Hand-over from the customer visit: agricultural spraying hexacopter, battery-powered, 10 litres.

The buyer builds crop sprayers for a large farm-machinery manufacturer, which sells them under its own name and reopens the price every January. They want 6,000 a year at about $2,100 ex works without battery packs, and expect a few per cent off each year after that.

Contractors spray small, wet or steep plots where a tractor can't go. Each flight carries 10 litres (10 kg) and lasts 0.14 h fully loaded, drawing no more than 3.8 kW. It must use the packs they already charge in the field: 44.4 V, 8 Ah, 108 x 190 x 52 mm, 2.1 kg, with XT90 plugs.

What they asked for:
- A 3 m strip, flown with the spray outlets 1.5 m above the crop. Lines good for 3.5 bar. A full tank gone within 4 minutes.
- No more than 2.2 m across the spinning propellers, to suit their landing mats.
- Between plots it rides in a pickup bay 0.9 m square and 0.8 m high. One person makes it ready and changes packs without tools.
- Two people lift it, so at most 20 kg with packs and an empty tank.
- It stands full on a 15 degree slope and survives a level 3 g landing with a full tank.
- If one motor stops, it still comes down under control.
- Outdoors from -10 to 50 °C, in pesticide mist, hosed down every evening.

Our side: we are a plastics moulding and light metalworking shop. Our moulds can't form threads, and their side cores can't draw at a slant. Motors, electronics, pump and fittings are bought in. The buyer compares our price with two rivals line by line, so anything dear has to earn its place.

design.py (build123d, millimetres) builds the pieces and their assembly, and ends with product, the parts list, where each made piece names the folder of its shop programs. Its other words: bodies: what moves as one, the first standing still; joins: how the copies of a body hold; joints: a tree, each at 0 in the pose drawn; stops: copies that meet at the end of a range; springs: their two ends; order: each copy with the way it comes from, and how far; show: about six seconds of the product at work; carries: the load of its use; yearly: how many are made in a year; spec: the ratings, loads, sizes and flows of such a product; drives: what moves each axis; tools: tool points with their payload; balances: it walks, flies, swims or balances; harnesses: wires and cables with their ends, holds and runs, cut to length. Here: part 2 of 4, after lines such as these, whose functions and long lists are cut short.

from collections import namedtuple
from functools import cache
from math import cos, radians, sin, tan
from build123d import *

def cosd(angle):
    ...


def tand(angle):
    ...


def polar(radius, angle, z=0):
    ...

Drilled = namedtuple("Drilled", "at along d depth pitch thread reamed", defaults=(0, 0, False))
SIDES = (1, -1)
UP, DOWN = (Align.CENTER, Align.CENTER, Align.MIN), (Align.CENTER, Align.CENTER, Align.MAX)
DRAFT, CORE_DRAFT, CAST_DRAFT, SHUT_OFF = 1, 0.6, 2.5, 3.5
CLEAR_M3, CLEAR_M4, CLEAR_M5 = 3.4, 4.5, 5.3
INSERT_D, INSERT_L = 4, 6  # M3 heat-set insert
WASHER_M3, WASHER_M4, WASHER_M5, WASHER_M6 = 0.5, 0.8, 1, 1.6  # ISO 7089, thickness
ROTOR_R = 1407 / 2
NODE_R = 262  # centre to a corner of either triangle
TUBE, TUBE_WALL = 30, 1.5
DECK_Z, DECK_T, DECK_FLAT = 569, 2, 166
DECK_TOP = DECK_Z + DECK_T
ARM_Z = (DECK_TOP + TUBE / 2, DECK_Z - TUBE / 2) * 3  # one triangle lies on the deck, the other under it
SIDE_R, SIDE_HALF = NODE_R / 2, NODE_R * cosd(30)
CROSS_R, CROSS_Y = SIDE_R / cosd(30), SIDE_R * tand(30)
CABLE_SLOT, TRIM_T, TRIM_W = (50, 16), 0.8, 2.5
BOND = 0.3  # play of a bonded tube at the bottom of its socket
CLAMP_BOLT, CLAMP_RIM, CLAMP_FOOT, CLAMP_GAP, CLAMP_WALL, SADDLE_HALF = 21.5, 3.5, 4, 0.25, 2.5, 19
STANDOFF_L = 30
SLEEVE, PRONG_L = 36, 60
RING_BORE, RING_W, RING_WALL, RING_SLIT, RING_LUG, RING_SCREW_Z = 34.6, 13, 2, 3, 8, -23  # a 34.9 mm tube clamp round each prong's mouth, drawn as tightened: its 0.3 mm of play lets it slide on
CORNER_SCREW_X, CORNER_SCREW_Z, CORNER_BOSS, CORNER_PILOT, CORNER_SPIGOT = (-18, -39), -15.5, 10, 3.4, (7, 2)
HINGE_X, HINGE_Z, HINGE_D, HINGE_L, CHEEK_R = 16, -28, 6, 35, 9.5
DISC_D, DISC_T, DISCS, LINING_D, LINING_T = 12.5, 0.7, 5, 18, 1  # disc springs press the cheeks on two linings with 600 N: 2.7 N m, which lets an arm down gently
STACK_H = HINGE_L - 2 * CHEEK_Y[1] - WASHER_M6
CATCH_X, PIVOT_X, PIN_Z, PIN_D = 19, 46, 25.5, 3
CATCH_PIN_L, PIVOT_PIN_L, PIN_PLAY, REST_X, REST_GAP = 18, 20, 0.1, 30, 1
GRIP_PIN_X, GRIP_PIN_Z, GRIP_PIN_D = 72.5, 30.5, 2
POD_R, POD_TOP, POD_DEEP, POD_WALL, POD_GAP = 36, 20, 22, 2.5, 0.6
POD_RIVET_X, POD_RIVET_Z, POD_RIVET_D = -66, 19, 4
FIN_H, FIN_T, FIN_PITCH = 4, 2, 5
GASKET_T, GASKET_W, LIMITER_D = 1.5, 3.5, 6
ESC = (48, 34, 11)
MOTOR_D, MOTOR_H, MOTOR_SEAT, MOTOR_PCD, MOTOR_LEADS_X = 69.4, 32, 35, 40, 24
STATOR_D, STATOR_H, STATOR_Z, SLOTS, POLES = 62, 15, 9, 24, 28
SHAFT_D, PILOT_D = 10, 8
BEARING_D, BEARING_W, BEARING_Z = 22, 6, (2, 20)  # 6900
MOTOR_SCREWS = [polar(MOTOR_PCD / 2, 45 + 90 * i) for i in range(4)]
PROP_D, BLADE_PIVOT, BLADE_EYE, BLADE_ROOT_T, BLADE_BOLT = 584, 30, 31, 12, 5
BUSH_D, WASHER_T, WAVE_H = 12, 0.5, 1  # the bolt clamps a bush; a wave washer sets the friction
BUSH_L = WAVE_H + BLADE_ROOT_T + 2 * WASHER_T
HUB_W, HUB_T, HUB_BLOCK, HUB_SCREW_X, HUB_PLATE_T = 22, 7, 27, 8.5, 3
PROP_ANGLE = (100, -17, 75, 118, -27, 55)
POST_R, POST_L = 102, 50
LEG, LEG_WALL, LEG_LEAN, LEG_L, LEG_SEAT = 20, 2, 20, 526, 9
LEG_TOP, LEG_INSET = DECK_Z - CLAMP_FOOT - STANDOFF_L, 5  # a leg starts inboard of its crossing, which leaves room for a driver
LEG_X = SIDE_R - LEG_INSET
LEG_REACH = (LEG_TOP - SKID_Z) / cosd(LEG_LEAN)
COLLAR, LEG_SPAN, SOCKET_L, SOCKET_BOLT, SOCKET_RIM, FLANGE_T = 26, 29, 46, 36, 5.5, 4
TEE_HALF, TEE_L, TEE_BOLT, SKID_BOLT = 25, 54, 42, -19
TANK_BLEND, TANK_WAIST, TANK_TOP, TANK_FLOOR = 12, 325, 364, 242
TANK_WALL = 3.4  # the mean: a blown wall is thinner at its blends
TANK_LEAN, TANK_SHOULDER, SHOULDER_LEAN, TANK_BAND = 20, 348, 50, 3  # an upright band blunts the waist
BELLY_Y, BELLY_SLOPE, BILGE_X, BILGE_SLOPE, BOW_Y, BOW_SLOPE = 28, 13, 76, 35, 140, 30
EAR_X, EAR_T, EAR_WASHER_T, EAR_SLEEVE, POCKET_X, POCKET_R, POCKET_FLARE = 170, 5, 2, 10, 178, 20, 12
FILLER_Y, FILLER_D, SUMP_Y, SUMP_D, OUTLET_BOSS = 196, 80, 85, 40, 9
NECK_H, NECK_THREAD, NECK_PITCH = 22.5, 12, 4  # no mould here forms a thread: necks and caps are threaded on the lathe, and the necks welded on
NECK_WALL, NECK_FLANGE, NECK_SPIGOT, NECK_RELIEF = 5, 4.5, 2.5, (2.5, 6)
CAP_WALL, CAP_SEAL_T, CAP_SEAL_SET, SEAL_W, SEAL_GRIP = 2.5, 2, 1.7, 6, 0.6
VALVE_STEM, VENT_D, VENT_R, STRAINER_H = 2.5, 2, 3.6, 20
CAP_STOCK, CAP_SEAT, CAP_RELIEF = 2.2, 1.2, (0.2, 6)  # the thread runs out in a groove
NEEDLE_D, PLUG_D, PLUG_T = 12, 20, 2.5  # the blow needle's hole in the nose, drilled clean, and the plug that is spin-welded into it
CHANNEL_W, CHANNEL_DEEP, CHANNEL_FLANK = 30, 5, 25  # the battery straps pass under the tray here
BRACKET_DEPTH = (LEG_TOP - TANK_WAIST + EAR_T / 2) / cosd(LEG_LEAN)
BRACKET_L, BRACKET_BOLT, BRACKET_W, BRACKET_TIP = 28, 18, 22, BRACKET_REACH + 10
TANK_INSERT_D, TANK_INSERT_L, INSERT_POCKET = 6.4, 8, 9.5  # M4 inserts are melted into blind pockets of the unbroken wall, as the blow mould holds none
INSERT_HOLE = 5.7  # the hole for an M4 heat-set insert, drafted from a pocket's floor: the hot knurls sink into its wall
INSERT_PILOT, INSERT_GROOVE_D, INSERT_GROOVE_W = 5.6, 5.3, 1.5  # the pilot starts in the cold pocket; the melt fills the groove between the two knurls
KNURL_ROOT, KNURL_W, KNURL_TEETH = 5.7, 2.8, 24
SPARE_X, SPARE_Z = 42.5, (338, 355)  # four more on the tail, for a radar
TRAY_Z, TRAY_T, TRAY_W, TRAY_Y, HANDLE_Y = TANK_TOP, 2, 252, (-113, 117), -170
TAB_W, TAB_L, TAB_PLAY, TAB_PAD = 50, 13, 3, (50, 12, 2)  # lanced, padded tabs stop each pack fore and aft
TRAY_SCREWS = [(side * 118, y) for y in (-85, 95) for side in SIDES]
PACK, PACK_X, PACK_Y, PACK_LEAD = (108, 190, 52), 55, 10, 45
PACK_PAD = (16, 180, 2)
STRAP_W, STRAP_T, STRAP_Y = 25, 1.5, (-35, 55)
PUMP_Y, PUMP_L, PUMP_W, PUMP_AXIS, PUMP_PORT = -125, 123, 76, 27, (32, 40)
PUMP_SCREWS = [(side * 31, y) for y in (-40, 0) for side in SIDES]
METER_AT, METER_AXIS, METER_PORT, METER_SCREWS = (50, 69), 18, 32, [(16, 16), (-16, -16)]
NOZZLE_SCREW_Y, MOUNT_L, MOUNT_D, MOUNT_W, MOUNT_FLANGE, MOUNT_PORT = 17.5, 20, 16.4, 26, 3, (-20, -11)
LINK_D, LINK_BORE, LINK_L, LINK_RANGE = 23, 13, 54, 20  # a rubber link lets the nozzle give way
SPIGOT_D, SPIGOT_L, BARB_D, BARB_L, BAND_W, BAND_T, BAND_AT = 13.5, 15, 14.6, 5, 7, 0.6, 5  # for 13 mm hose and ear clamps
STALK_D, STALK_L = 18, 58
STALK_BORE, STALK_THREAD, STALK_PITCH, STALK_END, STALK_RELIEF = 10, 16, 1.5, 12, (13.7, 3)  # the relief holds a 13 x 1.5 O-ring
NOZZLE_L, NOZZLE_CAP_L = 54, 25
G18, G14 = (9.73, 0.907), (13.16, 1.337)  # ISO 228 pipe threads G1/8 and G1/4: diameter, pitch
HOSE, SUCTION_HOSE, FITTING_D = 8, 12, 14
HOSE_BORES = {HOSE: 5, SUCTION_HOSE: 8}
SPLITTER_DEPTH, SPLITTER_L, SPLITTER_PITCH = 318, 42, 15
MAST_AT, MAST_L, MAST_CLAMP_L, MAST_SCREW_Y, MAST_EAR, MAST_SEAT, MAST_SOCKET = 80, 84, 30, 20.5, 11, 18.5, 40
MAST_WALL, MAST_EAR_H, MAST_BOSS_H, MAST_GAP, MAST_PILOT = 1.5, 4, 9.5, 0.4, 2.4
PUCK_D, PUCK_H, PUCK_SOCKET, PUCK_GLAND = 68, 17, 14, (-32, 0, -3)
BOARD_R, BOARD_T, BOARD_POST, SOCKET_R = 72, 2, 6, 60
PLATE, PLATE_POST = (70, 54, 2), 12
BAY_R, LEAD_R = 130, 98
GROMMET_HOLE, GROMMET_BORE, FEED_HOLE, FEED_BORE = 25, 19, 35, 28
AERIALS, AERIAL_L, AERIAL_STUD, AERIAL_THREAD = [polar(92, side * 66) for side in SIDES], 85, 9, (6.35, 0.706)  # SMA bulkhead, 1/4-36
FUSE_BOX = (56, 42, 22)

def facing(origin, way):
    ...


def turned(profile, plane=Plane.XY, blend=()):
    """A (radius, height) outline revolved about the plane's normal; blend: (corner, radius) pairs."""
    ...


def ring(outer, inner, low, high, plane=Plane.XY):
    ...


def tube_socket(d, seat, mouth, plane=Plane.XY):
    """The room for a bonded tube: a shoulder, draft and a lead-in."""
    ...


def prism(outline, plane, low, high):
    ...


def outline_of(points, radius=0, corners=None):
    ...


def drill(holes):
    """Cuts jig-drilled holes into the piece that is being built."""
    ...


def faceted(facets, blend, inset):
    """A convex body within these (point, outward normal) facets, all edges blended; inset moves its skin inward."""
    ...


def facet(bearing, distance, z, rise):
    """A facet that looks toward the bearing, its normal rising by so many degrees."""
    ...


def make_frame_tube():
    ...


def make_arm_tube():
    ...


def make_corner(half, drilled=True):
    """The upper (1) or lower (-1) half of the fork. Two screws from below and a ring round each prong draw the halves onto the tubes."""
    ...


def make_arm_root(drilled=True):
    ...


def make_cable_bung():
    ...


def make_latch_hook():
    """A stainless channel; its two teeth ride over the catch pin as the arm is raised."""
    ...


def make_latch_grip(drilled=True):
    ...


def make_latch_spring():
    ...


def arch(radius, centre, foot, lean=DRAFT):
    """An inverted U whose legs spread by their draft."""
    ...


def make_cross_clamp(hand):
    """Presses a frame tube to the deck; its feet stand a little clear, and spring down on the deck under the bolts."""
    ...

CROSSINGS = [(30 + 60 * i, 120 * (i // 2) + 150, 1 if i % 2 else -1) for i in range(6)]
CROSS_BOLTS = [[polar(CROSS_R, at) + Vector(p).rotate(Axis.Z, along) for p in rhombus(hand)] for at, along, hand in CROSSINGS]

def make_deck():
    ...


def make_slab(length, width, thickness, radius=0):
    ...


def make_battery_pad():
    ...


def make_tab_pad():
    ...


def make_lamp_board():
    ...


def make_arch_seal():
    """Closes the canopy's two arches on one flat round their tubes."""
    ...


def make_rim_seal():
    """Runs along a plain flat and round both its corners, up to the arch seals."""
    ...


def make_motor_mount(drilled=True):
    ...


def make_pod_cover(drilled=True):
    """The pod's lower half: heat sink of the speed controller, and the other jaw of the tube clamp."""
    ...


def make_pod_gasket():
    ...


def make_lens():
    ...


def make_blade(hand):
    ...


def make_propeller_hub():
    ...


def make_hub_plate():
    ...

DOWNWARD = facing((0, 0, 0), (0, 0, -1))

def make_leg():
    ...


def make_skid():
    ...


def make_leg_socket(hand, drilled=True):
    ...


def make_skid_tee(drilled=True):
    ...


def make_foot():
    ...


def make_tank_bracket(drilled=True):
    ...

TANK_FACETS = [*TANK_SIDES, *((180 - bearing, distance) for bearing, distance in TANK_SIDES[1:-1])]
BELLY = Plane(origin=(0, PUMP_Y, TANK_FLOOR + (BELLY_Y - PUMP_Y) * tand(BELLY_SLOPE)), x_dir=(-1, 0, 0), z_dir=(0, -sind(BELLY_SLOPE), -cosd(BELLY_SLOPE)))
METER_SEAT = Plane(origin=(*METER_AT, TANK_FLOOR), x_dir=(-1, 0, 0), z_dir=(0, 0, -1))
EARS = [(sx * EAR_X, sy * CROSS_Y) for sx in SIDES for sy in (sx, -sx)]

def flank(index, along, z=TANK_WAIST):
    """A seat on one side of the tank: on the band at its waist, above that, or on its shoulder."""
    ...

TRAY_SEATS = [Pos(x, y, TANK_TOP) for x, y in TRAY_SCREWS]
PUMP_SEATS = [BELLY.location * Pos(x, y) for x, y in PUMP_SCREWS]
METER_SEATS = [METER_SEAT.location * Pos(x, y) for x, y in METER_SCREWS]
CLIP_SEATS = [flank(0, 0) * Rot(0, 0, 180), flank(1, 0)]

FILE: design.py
TANK_INSERTS = [*TRAY_SEATS, *PUMP_SEATS, *METER_SEATS, *CLIP_SEATS, *(flank(0, side * SPARE_X, z) for z in SPARE_Z for side in SIDES)]
NECKS = [(facing((0, FILLER_Y, TANK_TOP), (0, 0, 1)), FILLER_D), (facing((0, SUMP_Y, TANK_FLOOR), (0, 0, -1)), SUMP_D)]
NEEDLE = Plane(flank(-1, 0))
TANK_HOLES = [Drilled(tuple(NEEDLE.origin), tuple(-NEEDLE.z_dir), NEEDLE_D, TANK_WALL + 2),
              *(Drilled(tuple(foot.origin), tuple(-foot.z_dir), d - NECK_WALL, TANK_WALL + 1) for foot, d in NECKS),
              *(Drilled((x, y, TANK_WAIST + EAR_T / 2), (0, 0, -1), EAR_SLEEVE, EAR_T + 1) for x, y in EARS)]


def strap_channel(inset):
    bed = CHANNEL_W / 2 + inset * tand(CHANNEL_FLANK / 2)
    rim = bed + CHANNEL_DEEP / tand(CHANNEL_FLANK)
    half = [(bed, -CHANNEL_DEEP), (rim, 0), (rim + 5, 0), (rim + 5, 1)]
    with BuildSketch() as channel:
        Polygon(*half, *((-y, z) for y, z in half[::-1]), align=None)
        fillet(channel.vertices().group_by(Axis.Y)[1].sort_by_distance((0, 0, 0))[:2], TANK_BLEND - inset)
        fillet(channel.vertices().group_by(Axis.Y)[0], TANK_BLEND / 2 + inset)
    return channel.sketch


@cache
def tank_body(inset):
    shoulder = (TANK_SHOULDER - TANK_WAIST) * tand(TANK_LEAN)
    facets = [facet(bearing, distance, TANK_WAIST, side * TANK_LEAN) for bearing, distance in TANK_FACETS for side in SIDES]
    facets += [facet(bearing, distance - TANK_BAND, TANK_WAIST, 0) for bearing, distance in TANK_FACETS]
    facets += [facet(bearing, distance - shoulder, TANK_SHOULDER, SHOULDER_LEAN) for bearing, distance in TANK_FACETS]
    facets += [facet(bearing, distance, TANK_FLOOR, slope - 90)
               for bearing, distance, slope in ((-90, -BELLY_Y, BELLY_SLOPE), (0, BILGE_X, BILGE_SLOPE), (180, BILGE_X, BILGE_SLOPE), (90, BOW_Y, BOW_SLOPE), (0, 0, 0))]
    web = 0 if inset else EAR_T / 2  # the mould pinches four ears shut
    radius = POCKET_R + inset / cosd(POCKET_FLARE)
    with BuildPart() as body:
        add(faceted([*facets, facet(0, 0, TANK_TOP, 90)], TANK_BLEND, inset))
        for side in SIDES:
            with Locations(*((x / EAR_X * POCKET_X, y, TANK_WAIST) for x, y in EARS)):
                pocket = [(0, web), (radius + web * tand(POCKET_FLARE), web), (radius + 70 * tand(POCKET_FLARE), 70), (0, 70)]
                add(turned([(r, side * z) for r, z in pocket]), mode=Mode.SUBTRACT)
        for y in STRAP_Y:
            extrude(Pos(0, y, TANK_TOP - inset) * (Plane.YZ * strap_channel(inset)), amount=POCKET_X, both=True, mode=Mode.SUBTRACT)
        with Locations(*TANK_INSERTS):
            r, floor = INSERT_HOLE / 2 + inset, -INSERT_POCKET - inset
            lean = (1 - floor) * tand(CORE_DRAFT)
            add(turned([(0, floor), (r, floor), (r + lean, 1), (0, 1)], blend=[(1, INSERT_POCKET - TANK_INSERT_L + inset)]), mode=Mode.SUBTRACT)
    return body.part


def make_tank():
    with BuildPart() as tank:
        add(tank_body(0))
        add(tank_body(TANK_WALL), mode=Mode.SUBTRACT)
        drill(TANK_HOLES)
    return tank.part


def make_needle_plug():
    with BuildPart() as plug:
        add(turned([(0, 0), (NEEDLE_D / 2 - 1.9, 0), (NEEDLE_D / 2 - 1.7, -PLUG_T), (NEEDLE_D / 2 - 0.2, -PLUG_T),
                    (NEEDLE_D / 2, 0), (PLUG_D / 2, 0), (PLUG_D / 2 - 0.2, PLUG_T), (0, PLUG_T)]))
        with Locations((0, 0, PLUG_T)):
            Box(PLUG_D - 4, 2, 1.2, align=DOWN, mode=Mode.SUBTRACT)  # for the welder's driver
    return plug.part


def make_neck(d, threaded=True):
    """A threaded neck, spin-welded to the tank by its flange."""
    r, (depth, width), lean = d / 2, NECK_RELIEF, NECK_H * tand(CORE_DRAFT)
    cut = [(r - depth, NECK_FLANGE), (r - depth, NECK_FLANGE + width), (r, NECK_FLANGE + width), (r, NECK_H - 1), (r - 1, NECK_H)]
    spigot = [(r - NECK_WALL, -NECK_SPIGOT), (r - NECK_WALL / 2 - BOND, -NECK_SPIGOT), (r - NECK_WALL / 2 - BOND, 0)]
    drafted = [(r + lean, NECK_FLANGE), (r, NECK_H)]
    with BuildPart() as neck:
        add(turned([(r - NECK_WALL - lean, NECK_H), *spigot, (r + NECK_FLANGE, 0), (r + NECK_FLANGE * (1 - tand(CORE_DRAFT)), NECK_FLANGE), *(cut if threaded else drafted)]))
    return neck.part


def screw_cap(d, ribs, threaded):
    """A ribbed cap for a neck of this thread diameter; z = 0 is the face that presses the seal."""
    r, skirt, outer, (depth, width) = d / 2, NECK_THREAD + CAP_SEAL_SET, d / 2 + CAP_WALL, CAP_RELIEF
    cut = [(r - CAP_STOCK, 0), (r - CAP_STOCK, -CAP_SEAT), (r + depth, -CAP_SEAT), (r + depth, -width), (r, -width), (r, -skirt)]
    cored = [(r - CAP_STOCK, 0), (r - CAP_STOCK + skirt * tand(CORE_DRAFT), -skirt)]
    with BuildPart() as cap:
        add(turned([(outer + 0.4, -skirt), (outer, CAP_WALL), (0, CAP_WALL), (0, 0), *(cut if threaded else cored)], blend=[(1, 2)]))
        with Locations((0, 0, -skirt)):
            with PolarLocations(outer, ribs, start_angle=180 / ribs):
                Cone(2, 1.3, skirt - 0.5, align=UP)
    return cap.part


def make_filler_cap(threaded=True):
    with BuildPart() as cap:
        add(screw_cap(FILLER_D, 16, threaded))
        add(turned([(5, CAP_WALL), (7.2, CAP_WALL), (7, CAP_WALL + 3), (5.2, CAP_WALL + 3)]))
        with Locations((0, 0, CAP_WALL)):
            with PolarLocations(22, 3):
                Box(31, 1.8, 2, align=UP)
        Cylinder(VALVE_STEM / 2, CAP_WALL, align=UP, mode=Mode.SUBTRACT)
        with PolarLocations(VENT_R, 3):  # air comes in past the vent valve
            Cylinder(VENT_D / 2, CAP_WALL, align=UP, mode=Mode.SUBTRACT)
    return cap.part


OUTLET_HOLES = [Drilled((0, 0, OUTLET_BOSS), (0, 0, -1), G14[0], OUTLET_BOSS + 6, G14[1], OUTLET_BOSS + 3)]


def make_outlet_cap(threaded=True):
    with BuildPart() as cap:
        add(screw_cap(SUMP_D, 10, threaded))
        Cone(9.7, 9.5, OUTLET_BOSS, align=UP)
        Cone(5.8, 5.6, OUTLET_BOSS, align=UP, mode=Mode.SUBTRACT)
        drill(OUTLET_HOLES if threaded else [])
    return cap.part


def make_cap_seal(d):
    with BuildPart() as seal:
        add(ring(d - 2 * CAP_STOCK + SEAL_GRIP, d - 2 * SEAL_W, 0, CAP_SEAL_T))
    return seal.part


STRAP_X = PACK_X + PACK[0] / 2
TABS = [Pos(side * PACK_X, PACK_Y) * Rot(0, 0, turn) * Pos(0, (TAB_L - PACK[1] - TRAY_T) / 2 - TAB_PLAY) for side in SIDES for turn in (0, 180)]  # the middles of their windows


def make_battery_tray(lanced=True):
    half = [(23, HANDLE_Y), (34, TRAY_Y[0]), (TRAY_W / 2 - 14, TRAY_Y[0]), (TRAY_W / 2, TRAY_Y[0] + 14), (TRAY_W / 2, TRAY_Y[1])]
    root, t = -TAB_L / 2, TRAY_T
    tab = outline_of([(root - t, 0), (root + t / 2, 0), (root + t / 2, TAB_L + t / 2), (root - t / 2, TAB_L + t / 2), (root - t / 2, t), (root - t, t)], t / 2, (1,))
    with BuildPart() as tray:
        with BuildSketch():
            add(outline_of([*half, *((-x, y) for x, y in half[::-1])], 8))
            with Locations((0, HANDLE_Y + 23)):
                Circle(12, mode=Mode.SUBTRACT)
            with Locations(*TRAY_SCREWS):
                Circle(CLEAR_M5 / 2, mode=Mode.SUBTRACT)
            with Locations(*((side * TRAY_W / 2, y) for side in SIDES for y in STRAP_Y)):  # open notches for the straps
                RectangleRounded(TRAY_W - 2 * STRAP_X, CHANNEL_W + 2, 3, mode=Mode.SUBTRACT)
            for side in SIDES:  # cooling slots
                with Locations(*((side * PACK_X, PACK_Y + 24 * i) for i in range(-2, 3))):
                    SlotOverall(70, 8, rotation=side * 25, mode=Mode.SUBTRACT)
        extrude(amount=t)
        for place in TABS if lanced else ():
            add(place * make_slab(TAB_W, TAB_L, t), mode=Mode.SUBTRACT)
            extrude(place * (Plane.YZ * tab), amount=TAB_W / 2, both=True)
    return tray.part


# Nozzle stalk
MOUNT_HOLES = [Drilled((MOUNT_PORT[0], 0, MOUNT_PORT[1]), (1, 0, 0), G18[0], 10, G18[1], 8)]
SPIGOT = [(SPIGOT_D / 2, 0), (SPIGOT_D / 2, SPIGOT_L - BARB_L), (BARB_D / 2, SPIGOT_L - BARB_L), (BARB_D / 2, SPIGOT_L - BARB_L + 1), (LINK_BORE / 2 - 0.3, SPIGOT_L)]


def mount_port_core():
    return turned([(0, 0), (4.2, 0), (4, 19), (0, 19)], facing((MOUNT_PORT[0], 0, MOUNT_PORT[1]), (1, 0, 0)))


def make_nozzle_mount(drilled=True):
    """Hangs the stalk under the pod, and leads the liquid from the hose into its link."""
    with BuildPart() as mount:
        with BuildSketch():
            SlotOverall(2 * NOZZLE_SCREW_Y + 12, MOUNT_W, rotation=90)
        extrude(amount=-MOUNT_FLANGE, taper=DRAFT)
        Cone(MOUNT_D / 2 - 0.3, MOUNT_D / 2, MOUNT_L, align=DOWN)
        add(turned([(0, 0), *SPIGOT, (0, SPIGOT_L)], DOWNWARD.offset(MOUNT_L)))
        with BuildSketch(Plane.YZ):
            add(arch(7.6, -MOUNT_PORT[1], 0), rotation=180)
        extrude(amount=MOUNT_PORT[0], dir=(1, 0, 0))
        with BuildSketch():  # cored out over the port
            with Locations((MOUNT_PORT[0] + 8, 0)):
                RectangleRounded(10, 10, 1.5)
        extrude(amount=-4, taper=3 * DRAFT, mode=Mode.SUBTRACT)
        with Locations((0, 0, -MOUNT_FLANGE)):
            Cone(4.6, 4.2, MOUNT_L + SPIGOT_L - MOUNT_FLANGE, align=DOWN, mode=Mode.SUBTRACT)
        add(mount_port_core(), mode=Mode.SUBTRACT)
        with GridLocations(0, 2 * NOZZLE_SCREW_Y, 1, 2):
            Cylinder(CLEAR_M3 / 2, MOUNT_FLANGE, align=DOWN, mode=Mode.SUBTRACT)
        drill(MOUNT_HOLES if drilled else [])
    return mount.part


def make_nozzle_stalk():
    relief, width = STALK_RELIEF[0] / 2, STALK_RELIEF[1]
    end = [(STALK_D / 2, 0), (relief, 0), (relief, width), (STALK_THREAD / 2, width), (STALK_THREAD / 2, STALK_END - 1.2),
           (STALK_THREAD / 2 - 1.2, STALK_END), (STALK_BORE / 2, STALK_END)]
    with BuildPart() as stalk:
        add(turned([*((r, STALK_L + z) for r, z in ((STALK_D / 2, 0), *SPIGOT, (STALK_BORE / 2, SPIGOT_L))), *((r, -z) for r, z in end[::-1])]))
    return stalk.part


# Antenna mast
def make_mast_clamp(socket):
    """Half of the split clamp on a frame tube; the upper half carries the mast's socket."""
    with BuildPart() as clamp:
        add(ring(SLEEVE, 0, -MAST_CLAMP_L, MAST_CLAMP_L, Plane.YZ))
        with BuildSketch():
            Rectangle(MAST_CLAMP_L, 2 * SLEEVE)
        extrude(amount=SLEEVE, taper=DRAFT, mode=Mode.INTERSECT)
        with BuildSketch():
            SlotCenterToCenter(2 * MAST_SCREW_Y, MAST_EAR, rotation=90)
        extrude(amount=MAST_EAR_H if socket else MAST_BOSS_H, taper=DRAFT)
        if socket:
            Cone(COLLAR / 2 + 0.2, COLLAR / 2 - 0.3, MAST_SOCKET, align=UP)
            add(tube_socket(LEG, MAST_SEAT, MAST_SOCKET), mode=Mode.SUBTRACT)
            Cone(LEG / 2 - 1.4, LEG / 2 - 1, MAST_SEAT, align=UP, mode=Mode.SUBTRACT)
        split(bisect_by=Plane.XY.offset(MAST_GAP))
        add(ring(TUBE, 0, -MAST_CLAMP_L, MAST_CLAMP_L, Plane.YZ), mode=Mode.SUBTRACT)
        with GridLocations(0, 2 * MAST_SCREW_Y, 1, 2):
            bore = (CLEAR_M3 if socket else MAST_PILOT) / 2
            Cone(bore, bore + MAST_BOSS_H * tand(CORE_DRAFT), MAST_BOSS_H, align=UP, mode=Mode.SUBTRACT)
    return clamp.part


def make_mast():
    with BuildPart() as mast:
        add(ring(LEG, LEG - 2 * MAST_WALL, 0, MAST_L))
    return mast.part


# Standard parts
def hexagon(flats, low, high):
    with BuildPart() as body:
        with BuildSketch(Plane.XY.offset(low)):
            RegularPolygon(flats / 2, 6, major_radius=False)
        extrude(amount=high - low)
    return body.part


def make_cap_screw(d, length):
    head, key = {3: (5.5, 2.5), 4: (7, 3)}[d]
    with BuildPart() as screw:
        add(turned([(0, -length), (0.38 * d, -length), (d / 2, 0.12 * d - length), (d / 2, 0), (head / 2, 0), (head / 2, 0.9 * d), (0.45 * head, d), (0, d)]))
        add(hexagon(key, 0.45 * d, d), mode=Mode.SUBTRACT)
    return screw.part


def make_button_screw(d, length):
    with BuildPart() as screw:
        add(turned([(0, -length), (0.38 * d, -length), (d / 2, 0.12 * d - length), (d / 2, 0), (0.95 * d, 0), (0.95 * d, 0.1 * d),
                    (0.72 * d, 0.37 * d), (0.42 * d, 0.55 * d), (0, 0.55 * d)]))
        add(hexagon((d + 1) / 2, 0.2 * d, d), mode=Mode.SUBTRACT)
    return screw.part


def make_tapping_screw(d, length):
    head, height = {2.9: (5.5, 2.4), 4.2: (8, 3.4)}[d]
    with BuildPart() as screw:
        add(turned([(0, -length), (0.1 * d, -length), (d / 2, 0.8 * d - length), (d / 2, 0), (head / 2, 0), (head / 2, height), (0, height)], blend=[(5, d / 3)]))
        with Locations((0, 0, height - d / 2)):
            for turn in (0, 90):
                Box(d, d / 4, d, rotation=(0, 0, turn), align=UP, mode=Mode.SUBTRACT)
    return screw.part


def make_lock_nut(d):
    flats, body, height = {3: (5.5, 2.4, 4), 4: (7, 3.2, 5), 5: (8, 4.7, 6.2)}[d]
    with BuildPart() as nut:
        add(hexagon(flats, 0, body))
        add(turned([(0, body), (0.47 * flats, body), (0.4 * flats, height), (0, height)]))
        Cylinder(d / 2, height, align=UP, mode=Mode.SUBTRACT)
    return nut.part


def make_hinge_bolt():
    with BuildPart() as bolt:
        add(turned([(0, -HINGE_L - 9.5), (2, -HINGE_L - 9.5), (2.5, -HINGE_L - 9), (2.5, -HINGE_L), (HINGE_D / 2, -HINGE_L), (HINGE_D / 2, 0), (5, 0), (5, 4), (4.5, 4.5), (0, 4.5)]))
        add(hexagon(3, 2.1, 4.5), mode=Mode.SUBTRACT)
    return bolt.part


def make_disc_stack():
    rise, inner, outer = STACK_H / DISCS, HINGE_D / 2 + 0.1, DISC_D / 2
    disc = [(outer, 0), (outer, DISC_T), (inner + 0.3, rise), (inner, rise), (inner, rise - DISC_T), (outer - 0.3, 0)]
    with BuildPart() as stack:  # as fitted, the discs facing in turn
        for i in range(DISCS):
            add(turned([(r, i * rise + (rise - z if i % 2 else z)) for r, z in disc]))
    return stack.part


def make_prong_ring():
    with BuildPart() as clamp:
        add(ring(RING_BORE + 2 * RING_WALL, 0, -RING_W / 2, RING_W / 2, Plane.YZ))
        chamfer(clamp.edges().filter_by(GeomType.CIRCLE), 1)
        extrude(Plane.XZ * outline_of([(-5, 0), (-5, RING_SCREW_Z - 4.5), (5, RING_SCREW_Z - 4.5), (5, 0)], 4, (1, 2)), amount=RING_LUG, both=True)
        add(ring(RING_BORE, 0, -RING_W, RING_W, Plane.YZ), mode=Mode.SUBTRACT)
        Box(RING_W, RING_SLIT, RING_BORE, align=DOWN, mode=Mode.SUBTRACT)
        for d, side in zip((CLEAR_M4, 4), SIDES):
            add(ring(d, 0, 0, RING_LUG, facing((0, 0, RING_SCREW_Z), (0, side, 0))), mode=Mode.SUBTRACT)
    return clamp.part


def make_grooved_pin(length):
    with BuildPart() as pin:  # three grooves in its middle half grip the lugs, and its ends are smooth; the grooves are left off
        Cylinder(PIN_D / 2, length, align=UP)
        chamfer(pin.edges().filter_by(GeomType.CIRCLE), PIN_D / 10)
    return pin.part


def make_spring_pin(d, length):
    with BuildPart() as pin:  # as fitted, its coils drawn as one wall; free, it is 0.15 to 0.35 larger
        Cylinder(d / 2, length, align=UP)
        chamfer(pin.edges().filter_by(GeomType.CIRCLE), d / 10)
        Cylinder(d / 3, length, align=UP, mode=Mode.SUBTRACT)
    return pin.part


def make_wave_washer():
    sheet = 0.3
    wave = (WAVE_H - sheet) / 2
    rims = [Edge.make_spline([polar(radius, angle, wave * (1 + cosd(3 * angle))) for angle in range(0, 360, 10)], periodic=True) for radius in (BUSH_D / 2 + 0.25, 10)]
    with BuildPart() as washer:
        extrude(Face.make_surface_from_curves(*rims), amount=sheet, dir=(0, 0, 1))
    return washer.part


def make_o_ring(bore, cord):
    with BuildPart() as seal:
        Torus((bore + cord) / 2, cord / 2)
    return seal.part


def make_ring(outer, inner, low, high):
    with BuildPart() as piece:
        add(ring(outer, inner, low, high))
    return piece.part


def make_tank_insert():
    teeth = [polar((KNURL_ROOT if i % 2 else TANK_INSERT_D) / 2, i * 180 / KNURL_TEETH) for i in range(2 * KNURL_TEETH)]
    lower = -KNURL_W - INSERT_GROOVE_W
    with BuildPart() as insert:
        Cylinder(INSERT_GROOVE_D / 2, TANK_INSERT_L, align=DOWN)
        for top in (0, lower):
            add(prism(teeth, Plane.XY, top - KNURL_W, top))
        add(ring(INSERT_PILOT, 0, -TANK_INSERT_L, lower - KNURL_W))
        add(ring(4, 0, -TANK_INSERT_L, 0), mode=Mode.SUBTRACT)
    return insert.part


def make_blind_rivet():
    grip, r = POD_RIVET_Z - TUBE / 2 + TUBE_WALL + 0.15, POD_RIVET_D / 2
    with BuildPart() as rivet:
        add(turned([(1.2, 1.7), (2.6, 1.4), (4.2, 0.6), (4.2, 0), (r, 0), (r, -grip), (2.9, -grip - 0.2), (2.9, -grip - 2), (r, -grip - 3.5), (0, -grip - 3.5), (0, 0), (1.2, 0)]))
    return rivet.part


def make_standoff(length, stud=0):
    with BuildPart() as standoff:
        add(hexagon(5.5, 0, length))
        add(ring(3, 0, length - 7 if stud else 0, length), mode=Mode.SUBTRACT)
        if stud:
            Cylinder(1.5, stud, align=DOWN)
    return standoff.part


def make_grommet(hole, bore):
    lip = hole / 2 + 2
    with BuildPart() as grommet:  # the slit skin that closes round the leads is left off
        add(turned([(bore / 2, 2), (lip, 2), (lip, 0), (hole / 2, 0), (hole / 2, -DECK_T), (lip, -DECK_T), (lip, -DECK_T - 2), (bore / 2, -DECK_T - 2)], blend=[(0, 1.5), (7, 1.5)]))
    return grommet.part


def make_edge_trim():
    length, width = CABLE_SLOT
    with BuildPart() as trim:
        add(ring(TUBE + 2 * TRIM_T, TUBE - 2 * (TUBE_WALL + TRIM_T), -length, length, Plane.YZ))
        with BuildSketch(Plane.XZ):
            SlotOverall(length + 2 * TRIM_W, width + 2 * TRIM_W)
            SlotOverall(length - 2 * TRIM_T, width - 2 * TRIM_T, mode=Mode.SUBTRACT)
        extrude(amount=TUBE, mode=Mode.INTERSECT)
        add(make_frame_tube(), mode=Mode.SUBTRACT)
    return trim.part


CLIP_X, CLIP_Z, CLIP_D, CLIP_T = 11, 3.8, 5, 2.4


def make_cable_clip():
    with BuildPart() as clip:
        with BuildSketch(Plane.XZ):
            with Locations((-5, 0)):
                Rectangle(CLIP_X + 5, CLIP_T, align=Align.MIN)
            with Locations((CLIP_X, CLIP_Z)):
                Circle(CLIP_Z)
                Circle(CLIP_D / 2, mode=Mode.SUBTRACT)
        extrude(amount=5, both=True)
        Cylinder(2.2, CLIP_T, align=UP, mode=Mode.SUBTRACT)
    return clip.part


TIE_MOUNT_H = 4.5


def make_tie_mount():
    with BuildPart() as mount:
        Box(13, 13, 1.5, align=UP)
        Box(8, 5, TIE_MOUNT_H, align=UP)
        with Locations((0, 0, 1.5)):
            Box(4.5, 6, 1.7, align=UP, mode=Mode.SUBTRACT)
    return mount.part


# Motor
def make_motor_base():
    tube, seat, top = BEARING_D / 2 + 3, BEARING_D / 2, BEARING_Z[1] + BEARING_W
    with BuildPart() as base:
        add(turned([(seat, 0), (MOTOR_D / 2, 0), (MOTOR_D / 2, 4), (MOTOR_D / 2 - 2, 4), (MOTOR_D / 2 - 2, 2.5), (tube, 2.5), (tube, top), (seat, top),
                    (seat, BEARING_Z[1]), (seat - 1.2, BEARING_Z[1]), (seat - 1.2, BEARING_Z[0] + BEARING_W), (seat, BEARING_Z[0] + BEARING_W)]))
        with Locations(*MOTOR_SCREWS):
            Cylinder(4, 6, align=UP)
            Cylinder(2, 6, align=UP, mode=Mode.SUBTRACT)
    return base.part


YOKE_R, TOOTH_W, SHOE_R = 21, 2.6, STATOR_D / 2 - 1.2


def make_motor_stator():
    with BuildPart() as stator:
        with BuildSketch(Plane.XY.offset(STATOR_Z)):
            Circle(YOKE_R)
            Circle(BEARING_D / 2 + 3, mode=Mode.SUBTRACT)
            half = [(YOKE_R - 1, TOOTH_W / 2), (SHOE_R, TOOTH_W / 2), (STATOR_D / 2 - 0.2, 3.2)]
            with PolarLocations(0, SLOTS):
                Polygon(*((x, -y) for x, y in half), *half[::-1], align=None)
        extrude(amount=STATOR_H)
    return stator.part


def make_motor_winding():
    with BuildPart() as winding:
        with Locations((0, 0, STATOR_Z + STATOR_H / 2)):
            with PolarLocations((YOKE_R + SHOE_R) / 2, SLOTS):
                Box(SHOE_R - YOKE_R - 0.4, 2 * TOOTH_W, STATOR_H + 4)
                Box(SHOE_R - YOKE_R, TOOTH_W, STATOR_H, mode=Mode.SUBTRACT)
        add(ring(52, 48, STATOR_Z - 2.7, STATOR_Z - 1))  # the links from coil to coil
    return winding.part


BELL_BORE = MOTOR_D / 2 - 1.5


def make_motor_rotor():
    rim, shaft, shoulder, groove = MOTOR_D / 2, SHAFT_D / 2, BEARING_Z[1] + BEARING_W, BEARING_Z[0]
    with BuildPart() as rotor:
        add(turned([(0, -1), (shaft - 0.4, -1), (shaft, -0.6), (shaft, groove - 1.1), (shaft - 0.2, groove - 1.1), (shaft - 0.2, groove), (shaft, groove), (shaft, shoulder),
                    (6.7, shoulder), (6.7, shoulder + 1), (14, shoulder + 1), (17, MOTOR_H - 2.5), (BELL_BORE, MOTOR_H - 3.5), (BELL_BORE, 5), (rim, 5), (rim, MOTOR_H - 2.5),
                    (rim - 2.5, MOTOR_H), (18, MOTOR_H + 0.5), (15, MOTOR_SEAT), (PILOT_D / 2 - 0.02, MOTOR_SEAT),
                    (PILOT_D / 2 - 0.02, MOTOR_SEAT + 4.5), (PILOT_D / 2 - 0.5, MOTOR_SEAT + 5), (0, MOTOR_SEAT + 5)]))
        with Locations(*((side * HUB_SCREW_X, 0, MOTOR_SEAT) for side in SIDES)):
            Cylinder(2, MOTOR_SEAT - shoulder - 1, align=DOWN, mode=Mode.SUBTRACT)
    return rotor.part


def make_motor_magnets():
    with BuildPart() as magnets:
        with BuildSketch(Plane.XY.offset(STATOR_Z)):
            Circle(BELL_BORE)
            Circle(STATOR_D / 2 + 0.4, mode=Mode.SUBTRACT)
            with PolarLocations(STATOR_D / 2, POLES):
                Rectangle(3, 1, mode=Mode.SUBTRACT)
        extrude(amount=STATOR_H)
    return magnets.part


# Electrics
def make_case(size, sockets=()):
    """A bought unit's case; sockets: (x, y, pins) of JST GH sockets in its lid."""
    with BuildPart() as case:
        add(make_slab(*size, 3))
        chamfer(case.edges().group_by(Axis.Z)[-1], 1)
        for x, y, pins in sockets:
            with Locations((x, y, size[2])):
                Box(1.25 * pins + 1.7, 4.6, 3.2, align=DOWN, mode=Mode.SUBTRACT)
    return case.part


MOTOR_PORTS = [(-10, 15, 3), (-22, 0, 3), (-10, -15, 3), (10, -15, 3), (22, 0, 3), (10, 15, 3)]
PORTS = {"power": (0, 7, 4), "radio": (11, 6, 5), "antenna": (10, -6, 6), "pump": (-10, 3, 2), "meter": (-8, -6, 3)}
FUSE_BOX_EAR_X = 2 * CLAMP_BOLT
FUSE_BOX_Y = -12  # its middle, behind the tail crossing


def make_fuse_box():
    with BuildPart() as box:
        with BuildSketch():
            with Locations((0, FUSE_BOX_Y)):
                RectangleRounded(*FUSE_BOX[:2], 4)
        extrude(amount=-FUSE_BOX[2])
        fillet(box.edges().filter_by(Plane.XY), 2)
        with BuildSketch():
            SlotCenterToCenter(2 * FUSE_BOX_EAR_X, 12)
            with GridLocations(2 * FUSE_BOX_EAR_X, 0, 2, 1):
                Circle(CLEAR_M3 / 2, mode=Mode.SUBTRACT)
        extrude(amount=-FLANGE_T)
    return box.part


def make_aerial():
    r = AERIAL_THREAD[0] / 2
    with BuildPart() as aerial:
        add(turned([(0, AERIAL_STUD), (r, AERIAL_STUD), (r, 0), (5, 0), (5, -22), (4, -AERIAL_L), (0, -AERIAL_L)], blend=[(5, 3)]))
    return aerial.part


def make_aerial_nut():
    with BuildPart() as nut:
        add(hexagon(8, 0, 2.5))
        Cylinder(AERIAL_THREAD[0] / 2, 2.5, align=UP, mode=Mode.SUBTRACT)
    return nut.part


def make_battery():
    with BuildPart() as pack:
        Box(*PACK)
        fillet(pack.edges(), 4)
    return pack.part


XT90 = (21, 10, 25)  # one half of a mated pair, with its sheath

def make_battery_plug():
    with BuildPart() as plug:
        with BuildSketch() as section:
            Rectangle(*XT90[:2])
            chamfer(section.vertices().group_by(Axis.X)[-1], 2.5)
        extrude(amount=XT90[2])
        with Locations(*((0, side * XT90[1] / 2, z) for side in SIDES for z in (5, 8, 11))):
            Box(12, 1, 1.2, mode=Mode.SUBTRACT)
    return plug.part


def make_battery_strap():
    height = TRAY_T + PACK_PAD[2] + PACK[2]
    with BuildPart() as strap:
        with BuildSketch(Plane.XZ):
            for grow, mode in ((STRAP_T, Mode.ADD), (0, Mode.SUBTRACT)):
                x = STRAP_X + grow
                add(outline_of([(-x, -grow), (x, -grow), (x, height + grow), (-x, height + grow)], 4 + grow, (2, 3)), mode=mode)
            with Locations((PACK_X / 2, height + 1.5 * STRAP_T)):
                Rectangle(90, STRAP_T)
        extrude(amount=STRAP_W / 2, both=True)
    return strap.part


def make_antenna():
    r = PUCK_D / 2
    with BuildPart() as puck:
        add(turned([(0, 0), (LEG / 2 + BOND, 0), (LEG / 2 + BOND, -PUCK_SOCKET), (LEG / 2 + 2, -PUCK_SOCKET), (LEG / 2 + 2.5, 0), (r - 1, 0), (r, PUCK_H - 2),
                    (r - 9, PUCK_H - 1.5), (r - 10.5, PUCK_H), (0, PUCK_H)], blend=[(5, 3), (6, 5)]))
        add(prism([(-5, r - 3), (5, r - 3), (0, r + 4)], Plane.XY, 4, 9))  # points to the nose
        add(turned([(0, 0), (3.5, 0), (4.5, 13), (0, 13)], Plane(PUCK_GLAND), [(2, 3)]))
    return puck.part


# Spray gear
PUMP_SHAFT = facing((0, 0, PUMP_AXIS), (0, 1, 0))
PUMP_FOOT, PUMP_JOINT = 3, 22


def make_pump_motor():
    tail = -PUMP_L / 2
    with BuildPart() as motor:
        add(turned([(0, tail), (24.5, tail), (24.5, tail + 10), (23, tail + 10), (23, 4), (24.5, 4), (24.5, PUMP_JOINT), (0, PUMP_JOINT)], PUMP_SHAFT, [(1, 3)]))
        with BuildSketch():
            with Locations((0, -20)):
                RectangleRounded(PUMP_W, 54, 6)
            with Locations(*PUMP_SCREWS):
                Circle(CLEAR_M5 / 2, mode=Mode.SUBTRACT)
        extrude(amount=PUMP_FOOT)
        with Locations((0, -20, 0)):
            Box(28, 44, 12, align=UP)
        add(turned([(0, tail + 8), (4.03, tail + 8), (4.03, tail + 14), (13.5, tail + 14), (13.5, -4), (4.03, -4), (4.03, 6),
                    (15, 6), (15, PUMP_JOINT), (0, PUMP_JOINT)], PUMP_SHAFT), mode=Mode.SUBTRACT)
    return motor.part


def make_pump_rotor():
    tail = -PUMP_L / 2
    with BuildPart() as rotor:
        add(turned([(0, tail + 8.2), (4, tail + 8.2), (4, tail + 14.2), (13, tail + 14.2), (13, -4.2), (4, -4.2), (4, 19), (0, 19)], PUMP_SHAFT))
        with Locations((2, 0, 0)):  # the eccentric that works the diaphragm
            add(ring(22, 0, 9, 17, PUMP_SHAFT))
    return rotor.part


def make_pump_head():
    with BuildPart() as head:
        with BuildSketch(PUMP_SHAFT.offset(PUMP_JOINT)):
            RectangleRounded(50, 50, 10)
        extrude(amount=30)
        add(ring(30, 0, PUMP_JOINT - 2.5, PUMP_L / 2, PUMP_SHAFT))
        ports = facing((0, PUMP_PORT[1], PUMP_AXIS), (1, 0, 0))
        add(ring(20, 0, -PUMP_PORT[0], PUMP_PORT[0], ports))
        add(ring(10.5, 0, -PUMP_PORT[0], PUMP_PORT[0], ports), mode=Mode.SUBTRACT)
        for side in SIDES:
            add(ring(G14[0], 0, side * (PUMP_PORT[0] - 10), side * PUMP_PORT[0], ports), mode=Mode.SUBTRACT)
    return head.part


METER_FOOT = 3


def make_flow_meter():
    ports = facing((0, 0, METER_AXIS), (0, 1, 0))
    with BuildPart() as meter:
        add(turned([(0, 0), (16, 0), (16, 29), (0, 29)], blend=[(2, 2)]))
        with BuildSketch():
            SlotCenterPoint((0, 0), METER_SCREWS[0], 11)
            with Locations(*METER_SCREWS):
                Circle(CLEAR_M5 / 2, mode=Mode.SUBTRACT)
        extrude(amount=METER_FOOT)
        add(ring(FITTING_D + 1, 0, -METER_PORT, METER_PORT, ports))
        add(ring(HOSE, 0, -METER_PORT, METER_PORT, ports), mode=Mode.SUBTRACT)
    return meter.part


TEE_STEM, TEE_ARM, ELBOW_AXIS, ELBOW_ARM, FITTING_L, COLLAR_H = 26, 19, 17.5, 27, 18.5, 2.5


def push_in_port(hose, length, plane):
    """One port of a push-in fitting: its bore, and the seat of the hose and the release collar."""
    return turned([(0, -2), (hose / 2 - 1.2, -2), (hose / 2 - 1.2, length - 14), (hose / 2 + 0.1, length - 14), (hose / 2 + 0.1, length - 4),
                   (hose / 2 + 1, length - 4), (hose / 2 + 1, length), (0, length)], plane)


def make_release_collar(hose):
    with BuildPart() as collar:
        add(turned([(hose / 2, -4), (hose / 2 + 1, -4), (hose / 2 + 1, 0.8), (hose / 2 + 3, 0.8), (hose / 2 + 3, COLLAR_H), (hose / 2, COLLAR_H)]))
    return collar.part


def make_hose_fitting():
    with BuildPart() as fitting:  # the fittings' collets and captive sealing rings are left off
        add([ring(FITTING_D - 0.2, 0, 0, FITTING_L), hexagon(FITTING_D, 0, 5), ring(G18[0], 5, -6, 0)])
        add(push_in_port(HOSE, FITTING_L, Plane.XY), mode=Mode.SUBTRACT)
    return fitting.part


ELBOW_PORT = facing((0, 0, ELBOW_AXIS), (1, 0, 0))


def make_elbow(hose):
    r = 0.875 * hose
    with BuildPart() as elbow:
        add([ring(G14[0], 0, -7, 0), hexagon(16, 0, 5.5), ring(min(2 * r - 1, 15), 0, 0, ELBOW_AXIS)])
        add(turned([(0, -r - 1), (r, -r - 1), (r, ELBOW_ARM), (0, ELBOW_ARM)], ELBOW_PORT, [(1, 1.2)]))
        add(ring(hose - 3.5, 0, -7, ELBOW_AXIS), mode=Mode.SUBTRACT)
        add(push_in_port(hose, ELBOW_ARM, ELBOW_PORT), mode=Mode.SUBTRACT)
        bore = HOSE_BORES[hose] / 2  # a sleeve supports the soft hose from inside
        add(turned([(bore - 0.5, -16), (hose / 2, -16), (hose / 2, -14), (bore, -14), (bore, COLLAR_H), (bore - 0.5, COLLAR_H)], ELBOW_PORT.offset(ELBOW_ARM)))
    return elbow.part


def make_hose_tee():
    with BuildPart() as tee:
        add(ring(FITTING_D, 0, -TEE_ARM, TEE_ARM, Plane.YZ))
        add(turned([(0, 0), (6, 0), (6, TEE_STEM), (HOSE / 2, TEE_STEM), (HOSE / 2, TEE_STEM + 15), (0, TEE_STEM + 15)], Plane.XZ))
        add(ring(5, 0, 0, TEE_STEM + 15, Plane.XZ), mode=Mode.SUBTRACT)
        for side in SIDES:
            add(push_in_port(HOSE, TEE_ARM, facing((0, 0, 0), (side, 0, 0))), mode=Mode.SUBTRACT)
    return tee.part


SPLITTER_PORTS = [DOWNWARD, *(Plane.XY.shift_origin((side * SPLITTER_PITCH / 2, 0, 0)) for side in SIDES)]
SPLITTER_Y = -(LEG + FITTING_D) / 2


def make_hose_splitter():
    with BuildPart() as splitter:
        with BuildSketch(Plane.XY.offset(-4)):
            SlotCenterToCenter(SPLITTER_PITCH, FITTING_D - 1)
        extrude(amount=9)
        add([ring(FITTING_D, 0, 2, SPLITTER_L / 2, port) for port in SPLITTER_PORTS])
        add([push_in_port(HOSE, SPLITTER_L / 2, port) for port in SPLITTER_PORTS], mode=Mode.SUBTRACT)
        Box(SPLITTER_PITCH, 5, 5, mode=Mode.SUBTRACT)
    return splitter.part


def make_splitter_tie():
    slant = (LEG - FITTING_D) / (LEG + FITTING_D)
    square = (1 - slant ** 2) ** 0.5
    with BuildPart() as tie:
        with BuildSketch():
            for grow, mode in ((1.3, Mode.ADD), (0, Mode.SUBTRACT)):
                big, small = LEG / 2 + grow, FITTING_D / 2 + grow
                with BuildLine():
                    leg = ThreePointArc((big * square, -big * slant), (0, big), (-big * square, -big * slant))
                    fitting = ThreePointArc((-small * square, SPLITTER_Y - small * slant), (0, SPLITTER_Y - small), (small * square, SPLITTER_Y - small * slant))
                    Line(leg @ 1, fitting @ 0)
                    Line(fitting @ 1, leg @ 0)
                make_face(mode=mode)
            with Locations((0, LEG / 2 + 3)):
                Rectangle(7, 5)
        extrude(amount=2.4, both=True)
    return tie.part


def make_vent_valve():
    stem = VALVE_STEM / 2
    with BuildPart() as valve:
        add(turned([(0, -1.4), (2.5, -1.2), (6, -0.4), (6, 0), (stem, 0), (stem, CAP_WALL), (stem + 0.6, CAP_WALL), (stem - 0.5, CAP_WALL + 2.5), (0, CAP_WALL + 2.5)]))
    return valve.part


def make_strainer():
    foot = (SUMP_D - 2 * SEAL_W + SEAL_GRIP) / 2
    with BuildPart() as strainer:  # the mesh in its windows is left off
        add(turned([(11, 0), (foot, 0), (foot, 1.5), (12.5, 1.5), (12, STRAINER_H), (0, STRAINER_H), (0, STRAINER_H - 1), (10.5, STRAINER_H - 1)]))
        with Locations((0, 0, CAP_SEAL_T + 0.5)):
            with PolarLocations(12, 6):
                Box(6, 9, STRAINER_H - CAP_SEAL_T - 2, align=UP, mode=Mode.SUBTRACT)
    return strainer.part


def make_ear_clamp():
    with BuildPart() as clamp:
        with BuildSketch():
            for wall, mode in ((BAND_T, Mode.ADD), (0, Mode.SUBTRACT)):
                Circle(LINK_D / 2 - 0.5 + wall, mode=mode)
                with Locations((-LINK_D / 2, 0)):
                    RectangleRounded(4 + 2 * wall, 5 + 2 * wall, 0.6 + wall, mode=mode)
        extrude(amount=BAND_W / 2, both=True)
    return clamp.part


def make_ferrule():
    bore, lip = LINK_D / 2 - 0.5, STALK_D / 2
    with BuildPart() as ferrule:  # as crimped
        add(turned([(lip, 0), (bore, 0), (bore, 10), (bore + BAND_T, 10), (bore + BAND_T, -BAND_T), (lip + BAND_T, -BAND_T), (lip + BAND_T, -3), (lip, -3)]))
    return ferrule.part


BAYONET = [(8, 0), (8, -3.5), (8.6, -3.5), (8.6, -5), (8, -7)]  # its two lugs are drawn as a bead


def make_nozzle_body():
    """Screws onto the stalk; the drip valve on its side opens at 0.7 bar."""
    with BuildPart() as body:
        add(turned([(0, 0), (11, 0), (11, -15), (12, -17), (12, -30), (10.5, -32), (10.5, -NOZZLE_L), *((r, z - NOZZLE_L) for r, z in BAYONET), (0, -NOZZLE_L - 7)]))
        valve = facing((0, 0, -22), (-1, 0, 0))
        add(turned([(0, 0), (7.5, 0), (7.5, 14), (11, 16), (11, 23), (14, 23), (14, 39), (0, 39)], valve, [(6, 3)]))
        with BuildSketch(valve.offset(24)):
            with PolarLocations(14, 8, start_angle=22.5):
                Circle(1.4)
        extrude(amount=11)
        add(turned([(0, 0), (STALK_THREAD / 2, 0), (STALK_THREAD / 2, -STALK_END - 1), (3, -STALK_END - 2), (3, -NOZZLE_L - 7), (0, -NOZZLE_L - 7)]), mode=Mode.SUBTRACT)
    return body.part


def make_nozzle_cap():
    with BuildPart() as cap:
        add(turned([(0, 0), (14.5, 0), (14, -6), (11.5, -13), (7.5, -17), (5, -NOZZLE_CAP_L), (0, -NOZZLE_CAP_L)]))
        add(prism([(-18, 0), (-17, -6), (-10, -12), (10, -12), (17, -6), (18, 0)], Plane.XZ, -2, 2))
        add(turned([(0, 0), *BAYONET, (2.5, -7), (2.5, 4 - NOZZLE_CAP_L), (0.6, 3 - NOZZLE_CAP_L), (0.6, -NOZZLE_CAP_L), (0, -NOZZLE_CAP_L)]), mode=Mode.SUBTRACT)
        add(prism([(0, 2 - NOZZLE_CAP_L), (-1.2, -NOZZLE_CAP_L), (1.2, -NOZZLE_CAP_L)], Plane.YZ, -8, 8), mode=Mode.SUBTRACT)  # the slit that spreads the fan
    return cap.part


# Places. Arms count anticlockwise from the right one; legs are right front, right rear, left rear, left front.
SIX, SPRAYING = range(6), (0, 3, 4, 5)
FLIP, TO_Y, FROM_Y = Rot(180, 0, 0), Rot(-90, 0, 0), Rot(90, 0, 0)
ARMS = [Rot(0, 0, 60 * k) * Pos(NODE_R, 0, ARM_Z[k]) for k in SIX]
FRAME_TUBES = [Rot(0, 0, 60 * k - 30) * Pos(0, SIDE_R, ARM_Z[k]) for k in SIX]
PODS = [arm * Pos(ROTOR_R - NODE_R, 0, 0) for arm in ARMS]
MOTORS = [pod * Pos(0, 0, POD_TOP) for pod in PODS]
ROTORS = [MOTORS[k] * Rot(0, 0, PROP_ANGLE[k] - 60 * k) for k in SIX]
HUBS = [rotor * Pos(0, 0, MOTOR_SEAT) for rotor in ROTORS]
PIVOTS = [hub * Rot(0, 0, turn) * Pos(BLADE_PIVOT, 0, HUB_T) for hub in HUBS for turn in (0, 180)]
BLADES = [[pivot * Pos(0, 0, (BUSH_L + WAVE_H) / 2) for pivot in PIVOTS[2 * k:2 * k + 2]] for k in SIX]
ESCS = [pod * Pos(0, 0, POD_WALL - POD_DEEP) for pod in PODS]
MOUNTS = [PODS[k] * Pos(0, 0, -POD_DEEP - FIN_H) for k in SPRAYING]
INLETS = [mount * Pos(MOUNT_PORT[0], 0, MOUNT_PORT[1]) * Rot(0, -90, 0) for mount in MOUNTS]
LINKS = [mount * Pos(0, 0, -MOUNT_L - LINK_L / 2) for mount in MOUNTS]
NOZZLES = [link * Pos(0, 0, -LINK_L / 2 - STALK_L) for link in LINKS]
CLAMPS = {wanted: [Pos(polar(CROSS_R, at, z)) * turn for at, along, hand in CROSSINGS if hand == wanted
                   for z, turn in ((DECK_TOP, Rot(0, 0, along)), (DECK_Z, Rot(0, 0, along + 60 * hand) * FLIP))] for wanted in SIDES}
STANDOFFS = [*(p for i in (0, 5, 3, 2) for p in CROSS_BOLTS[i]), *(p for p in CROSS_BOLTS[4] if abs(p.X) > 1)]  # legs, then the fuse box
CLAMP_NUTS = [*CROSS_BOLTS[1], *(p for p in CROSS_BOLTS[4] if abs(p.X) < 1)]
RINGS = [arm * Rot(0, 0, side * 150) * Pos(PRONG_L - RING_W / 2, 0, 0) * Rot(0, 0, 90 + side * 90) for arm in ARMS for side in SIDES]  # y points away from the crotch
HINGES = [arm * Pos(HINGE_X, 0, HINGE_Z) * FROM_Y for arm in ARMS]  # z points to the bolt's head
LEGS = [Rot(0, 0, turn) * Pos(LEG_X, side * CROSS_Y, LEG_TOP) * Rot(0, -LEG_LEAN, 0) for turn in (0, 180) for side in SIDES]
BRACKETS = [leg * Pos(0, 0, -BRACKET_DEPTH) for leg in LEGS]
SKIDS = [Pos(side * LEG_X, 0, LEG_TOP) * Rot(0, -side * LEG_LEAN, 0) * Pos(0, 0, -LEG_REACH) for side in SIDES]
TEES = [skid * Pos(0, side * end * CROSS_Y, 0) for skid, side in zip(SKIDS, SIDES) for end in SIDES]
SPLITTERS = [skid * Pos(0, CROSS_Y + SPLITTER_Y, LEG_REACH - SPLITTER_DEPTH) for skid in SKIDS]
GEAR_BOLTS = [*(leg * Pos(0, 0, -SOCKET_BOLT) * TO_Y for leg in LEGS), *(bracket * Pos(0, 0, -BRACKET_BOLT) * TO_Y for bracket in BRACKETS),
              *(tee * Pos(0, 0, TEE_BOLT) * TO_Y for tee in TEES), *(tee * Pos(0, SKID_BOLT, 0) * Rot(0, 90 if tee.position.X > 0 else -90, 0) for tee in TEES)]
MAST = ARMS[0] * Rot(0, 0, 150) * Pos(MAST_AT, 0, 0)
PUCK = Pos(MAST.position) * Pos(0, 0, MAST_SEAT + MAST_L)
FILLER = Pos(0, FILLER_Y, TANK_TOP + NECK_H + CAP_SEAL_SET)
OUTLET = Pos(0, SUMP_Y, TANK_FLOOR - NECK_H - CAP_SEAL_SET) * FLIP
PUMP, METER = BELLY.location, METER_SEAT.location
PUMP_ELBOWS = [PUMP * Plane(origin=(side * PUMP_PORT[0], PUMP_PORT[1], PUMP_AXIS), x_dir=(0, 1, 0), z_dir=(side, 0, 0)).location for side in SIDES]
SUCTION_ELBOWS = [OUTLET * Pos(0, 0, OUTLET_BOSS) * Rot(0, 0, 118), PUMP_ELBOWS[0]]
ELBOW_MOUTH = ELBOW_PORT.offset(ELBOW_ARM).location
HOSE_TEE = METER * Pos(0, METER_PORT + TEE_STEM, METER_AXIS)
TEE_MOUTHS = [HOSE_TEE * Rot(0, -side * 90, 0) * Pos(0, 0, TEE_ARM) for side in SIDES]
SPLITTER_MOUTHS = [[splitter * port.offset(SPLITTER_L / 2).location for port in SPLITTER_PORTS] for splitter in SPLITTERS]
TANK_SCREWS = [seat * Pos(0, 0, grip) for seats, grip in ((TRAY_SEATS, TRAY_T), (PUMP_SEATS, PUMP_FOOT), (METER_SEATS, METER_FOOT), (CLIP_SEATS, CLIP_T)) for seat in seats]
PACKS = [Pos(side * PACK_X, PACK_Y, TRAY_Z + TRAY_T + PACK_PAD[2] + PACK[2] / 2) for side in SIDES]
PLUGS = [Pos(100, -138, TRAY_Z + 36) * TO_Y * Rot(0, 0, 60), Pos(-92, -133, TRAY_Z + 36) * Rot(0, 0, 13) * TO_Y]  # z points to the pack
FUSE_BOX_AT = Pos(0, -CROSS_R, LEG_TOP)
RECEIVER_AT, POWER_MODULE_AT, CONVERTER_AT = (Rot(0, 0, bearing) * Pos(BAY_R, 0, DECK_TOP) for bearing in (0, 120, 240))
TIE_MOUNTS = [*(Rot(0, 0, 60 * k) * (Pos(32, 100, DECK_Z) * FLIP if k % 2 else Pos(0, LEAD_R, DECK_TOP) * Rot(0, 0, 10)) * Rot(0, 0, 180) for k in SIX),
              Pos(-28, -74, DECK_Z) * Rot(0, 0, 170) * FLIP]  # one for each arm's leads, and one for the spray gear's

if __name__ == "__main__":
    frame_tube, corner_top, corner_base, arm_root, arm_tube = make_frame_tube(), make_corner(1), make_corner(-1), make_arm_root(), make_arm_tube()
    right_clamp, left_clamp, standoff, prong_ring, bung = make_cross_clamp(1), make_cross_clamp(-1), make_standoff(STANDOFF_L), make_prong_ring(), make_cable_bung()
    latch_hook, latch_grip, latch_spring = make_latch_hook(), make_latch_grip(), make_latch_spring()
    catch_pin, pivot_pin, grip_pin = make_grooved_pin(CATCH_PIN_L), make_grooved_pin(PIVOT_PIN_L), make_spring_pin(GRIP_PIN_D, PIVOT_PIN_L)
    hinge_bolt, rivet, tank_insert, insert = make_hinge_bolt(), make_blind_rivet(), make_tank_insert(), make_ring(INSERT_D, 3, -INSERT_L, 0)
    disc_stack, lining, ear_sleeve = make_disc_stack(), make_ring(LINING_D, HINGE_D + 0.2, 0, LINING_T), make_ring(EAR_SLEEVE, 4.3, -EAR_T / 2, EAR_T / 2)
    washer_m5, washer_m6, aerial, aerial_nut = make_ring(10, 5.3, 0, WASHER_M5), make_ring(12, 6.4, 0, WASHER_M6), make_aerial(), make_aerial_nut()
    nut_m3, nut_m4, nut_m5, tank_washer = make_lock_nut(3), make_lock_nut(4), make_lock_nut(5), make_ring(16, 4.3, 0, EAR_WASHER_T)
    cap_m3 = {length: make_cap_screw(3, length) for length in (6, 8, 12, 16, 30, 45)}
    washer_m3, washer_m4, limiter = make_ring(7, 3.2, 0, WASHER_M3), make_ring(9, 4.3, 0, WASHER_M4), make_ring(LIMITER_D, 3.2, -POD_GAP, POD_GAP)
    mast_screw, corner_screw = make_tapping_screw(2.9, 13), make_tapping_screw(4.2, 25)
    cap_m4 = {length: make_cap_screw(4, length) for length in (8, 16, 20)}
    button = {size: make_button_screw(*size) for size in ((3, 35), (4, 8), (4, 30), (5, 25))}
    motor_mount, pod_cover, pod_gasket, lens, lamp_board, esc = make_motor_mount(), make_pod_cover(), make_pod_gasket(), make_lens(), make_lamp_board(), make_case(ESC)
    motor_base, stator, winding, rotor, magnets = make_motor_base(), make_motor_stator(), make_motor_winding(), make_motor_rotor(), make_motor_magnets()
    outer_ring, inner_ring, circlip = make_ring(BEARING_D, 13.9, 0, BEARING_W), make_ring(13.8, SHAFT_D, 0, BEARING_W), make_ring(13, SHAFT_D - 0.4, -1, 0)
    hub, hub_plate, blade_cw, blade_ccw, blade_washer = make_propeller_hub(), make_hub_plate(), make_blade(-1), make_blade(1), make_ring(20, BUSH_D + 0.2, 0, WASHER_T)
    pivot_bush, wave_washer, edge_trim = make_ring(BUSH_D, CLEAR_M5, 0, BUSH_L), make_wave_washer(), make_edge_trim()
    nozzle_link, ear_clamp, ferrule, o_ring = make_ring(LINK_D, LINK_BORE, -LINK_L / 2, LINK_L / 2), make_ear_clamp(), make_ferrule(), make_o_ring(13, 1.5)
    leg, skid, skid_tee, foot, tank_bracket = make_leg(), make_skid(), make_skid_tee(), make_foot(), make_tank_bracket()
    right_socket, left_socket, arch_seal, rim_seal = make_leg_socket(1), make_leg_socket(-1), make_arch_seal(), make_rim_seal()
    nozzle_mount, stalk, nozzle_body, nozzle_cap, hose_fitting = make_nozzle_mount(), make_nozzle_stalk(), make_nozzle_body(), make_nozzle_cap(), make_hose_fitting()
    suction_elbow, suction_collar, collar = make_elbow(SUCTION_HOSE), make_release_collar(SUCTION_HOSE), make_release_collar(HOSE)
    splitter, splitter_tie, cable_clip, tie_mount = make_hose_splitter(), make_splitter_tie(), make_cable_clip(), make_tie_mount()
    battery, battery_pad, strap, plug, grommet = make_battery(), make_battery_pad(), make_battery_strap(), make_battery_plug(), make_grommet(GROMMET_HOLE, GROMMET_BORE)
    canopy_post, plate_post, board_post, tab_pad = make_standoff(POST_L, 6), make_standoff(PLATE_POST), make_ring(7, 3.2, 0, BOARD_POST), make_tab_pad()
    assembly = Compound(children=[
        Pos(0, 0, DECK_Z) * make_deck(),  # Deck-1
        *[at * frame_tube for at in FRAME_TUBES],  # Frame tube
        *[at * edge_trim for at in FRAME_TUBES],  # Edge trim
        *[at * corner_base for at in ARMS],  # Corner base
        *[at * corner_top for at in ARMS],  # Corner top
        *[at * Pos(x, 0, CORNER_SCREW_Z) * FLIP * corner_screw for at in ARMS for x in CORNER_SCREW_X],  # Corner screw
        *[at * prong_ring for at in RINGS],  # Prong ring
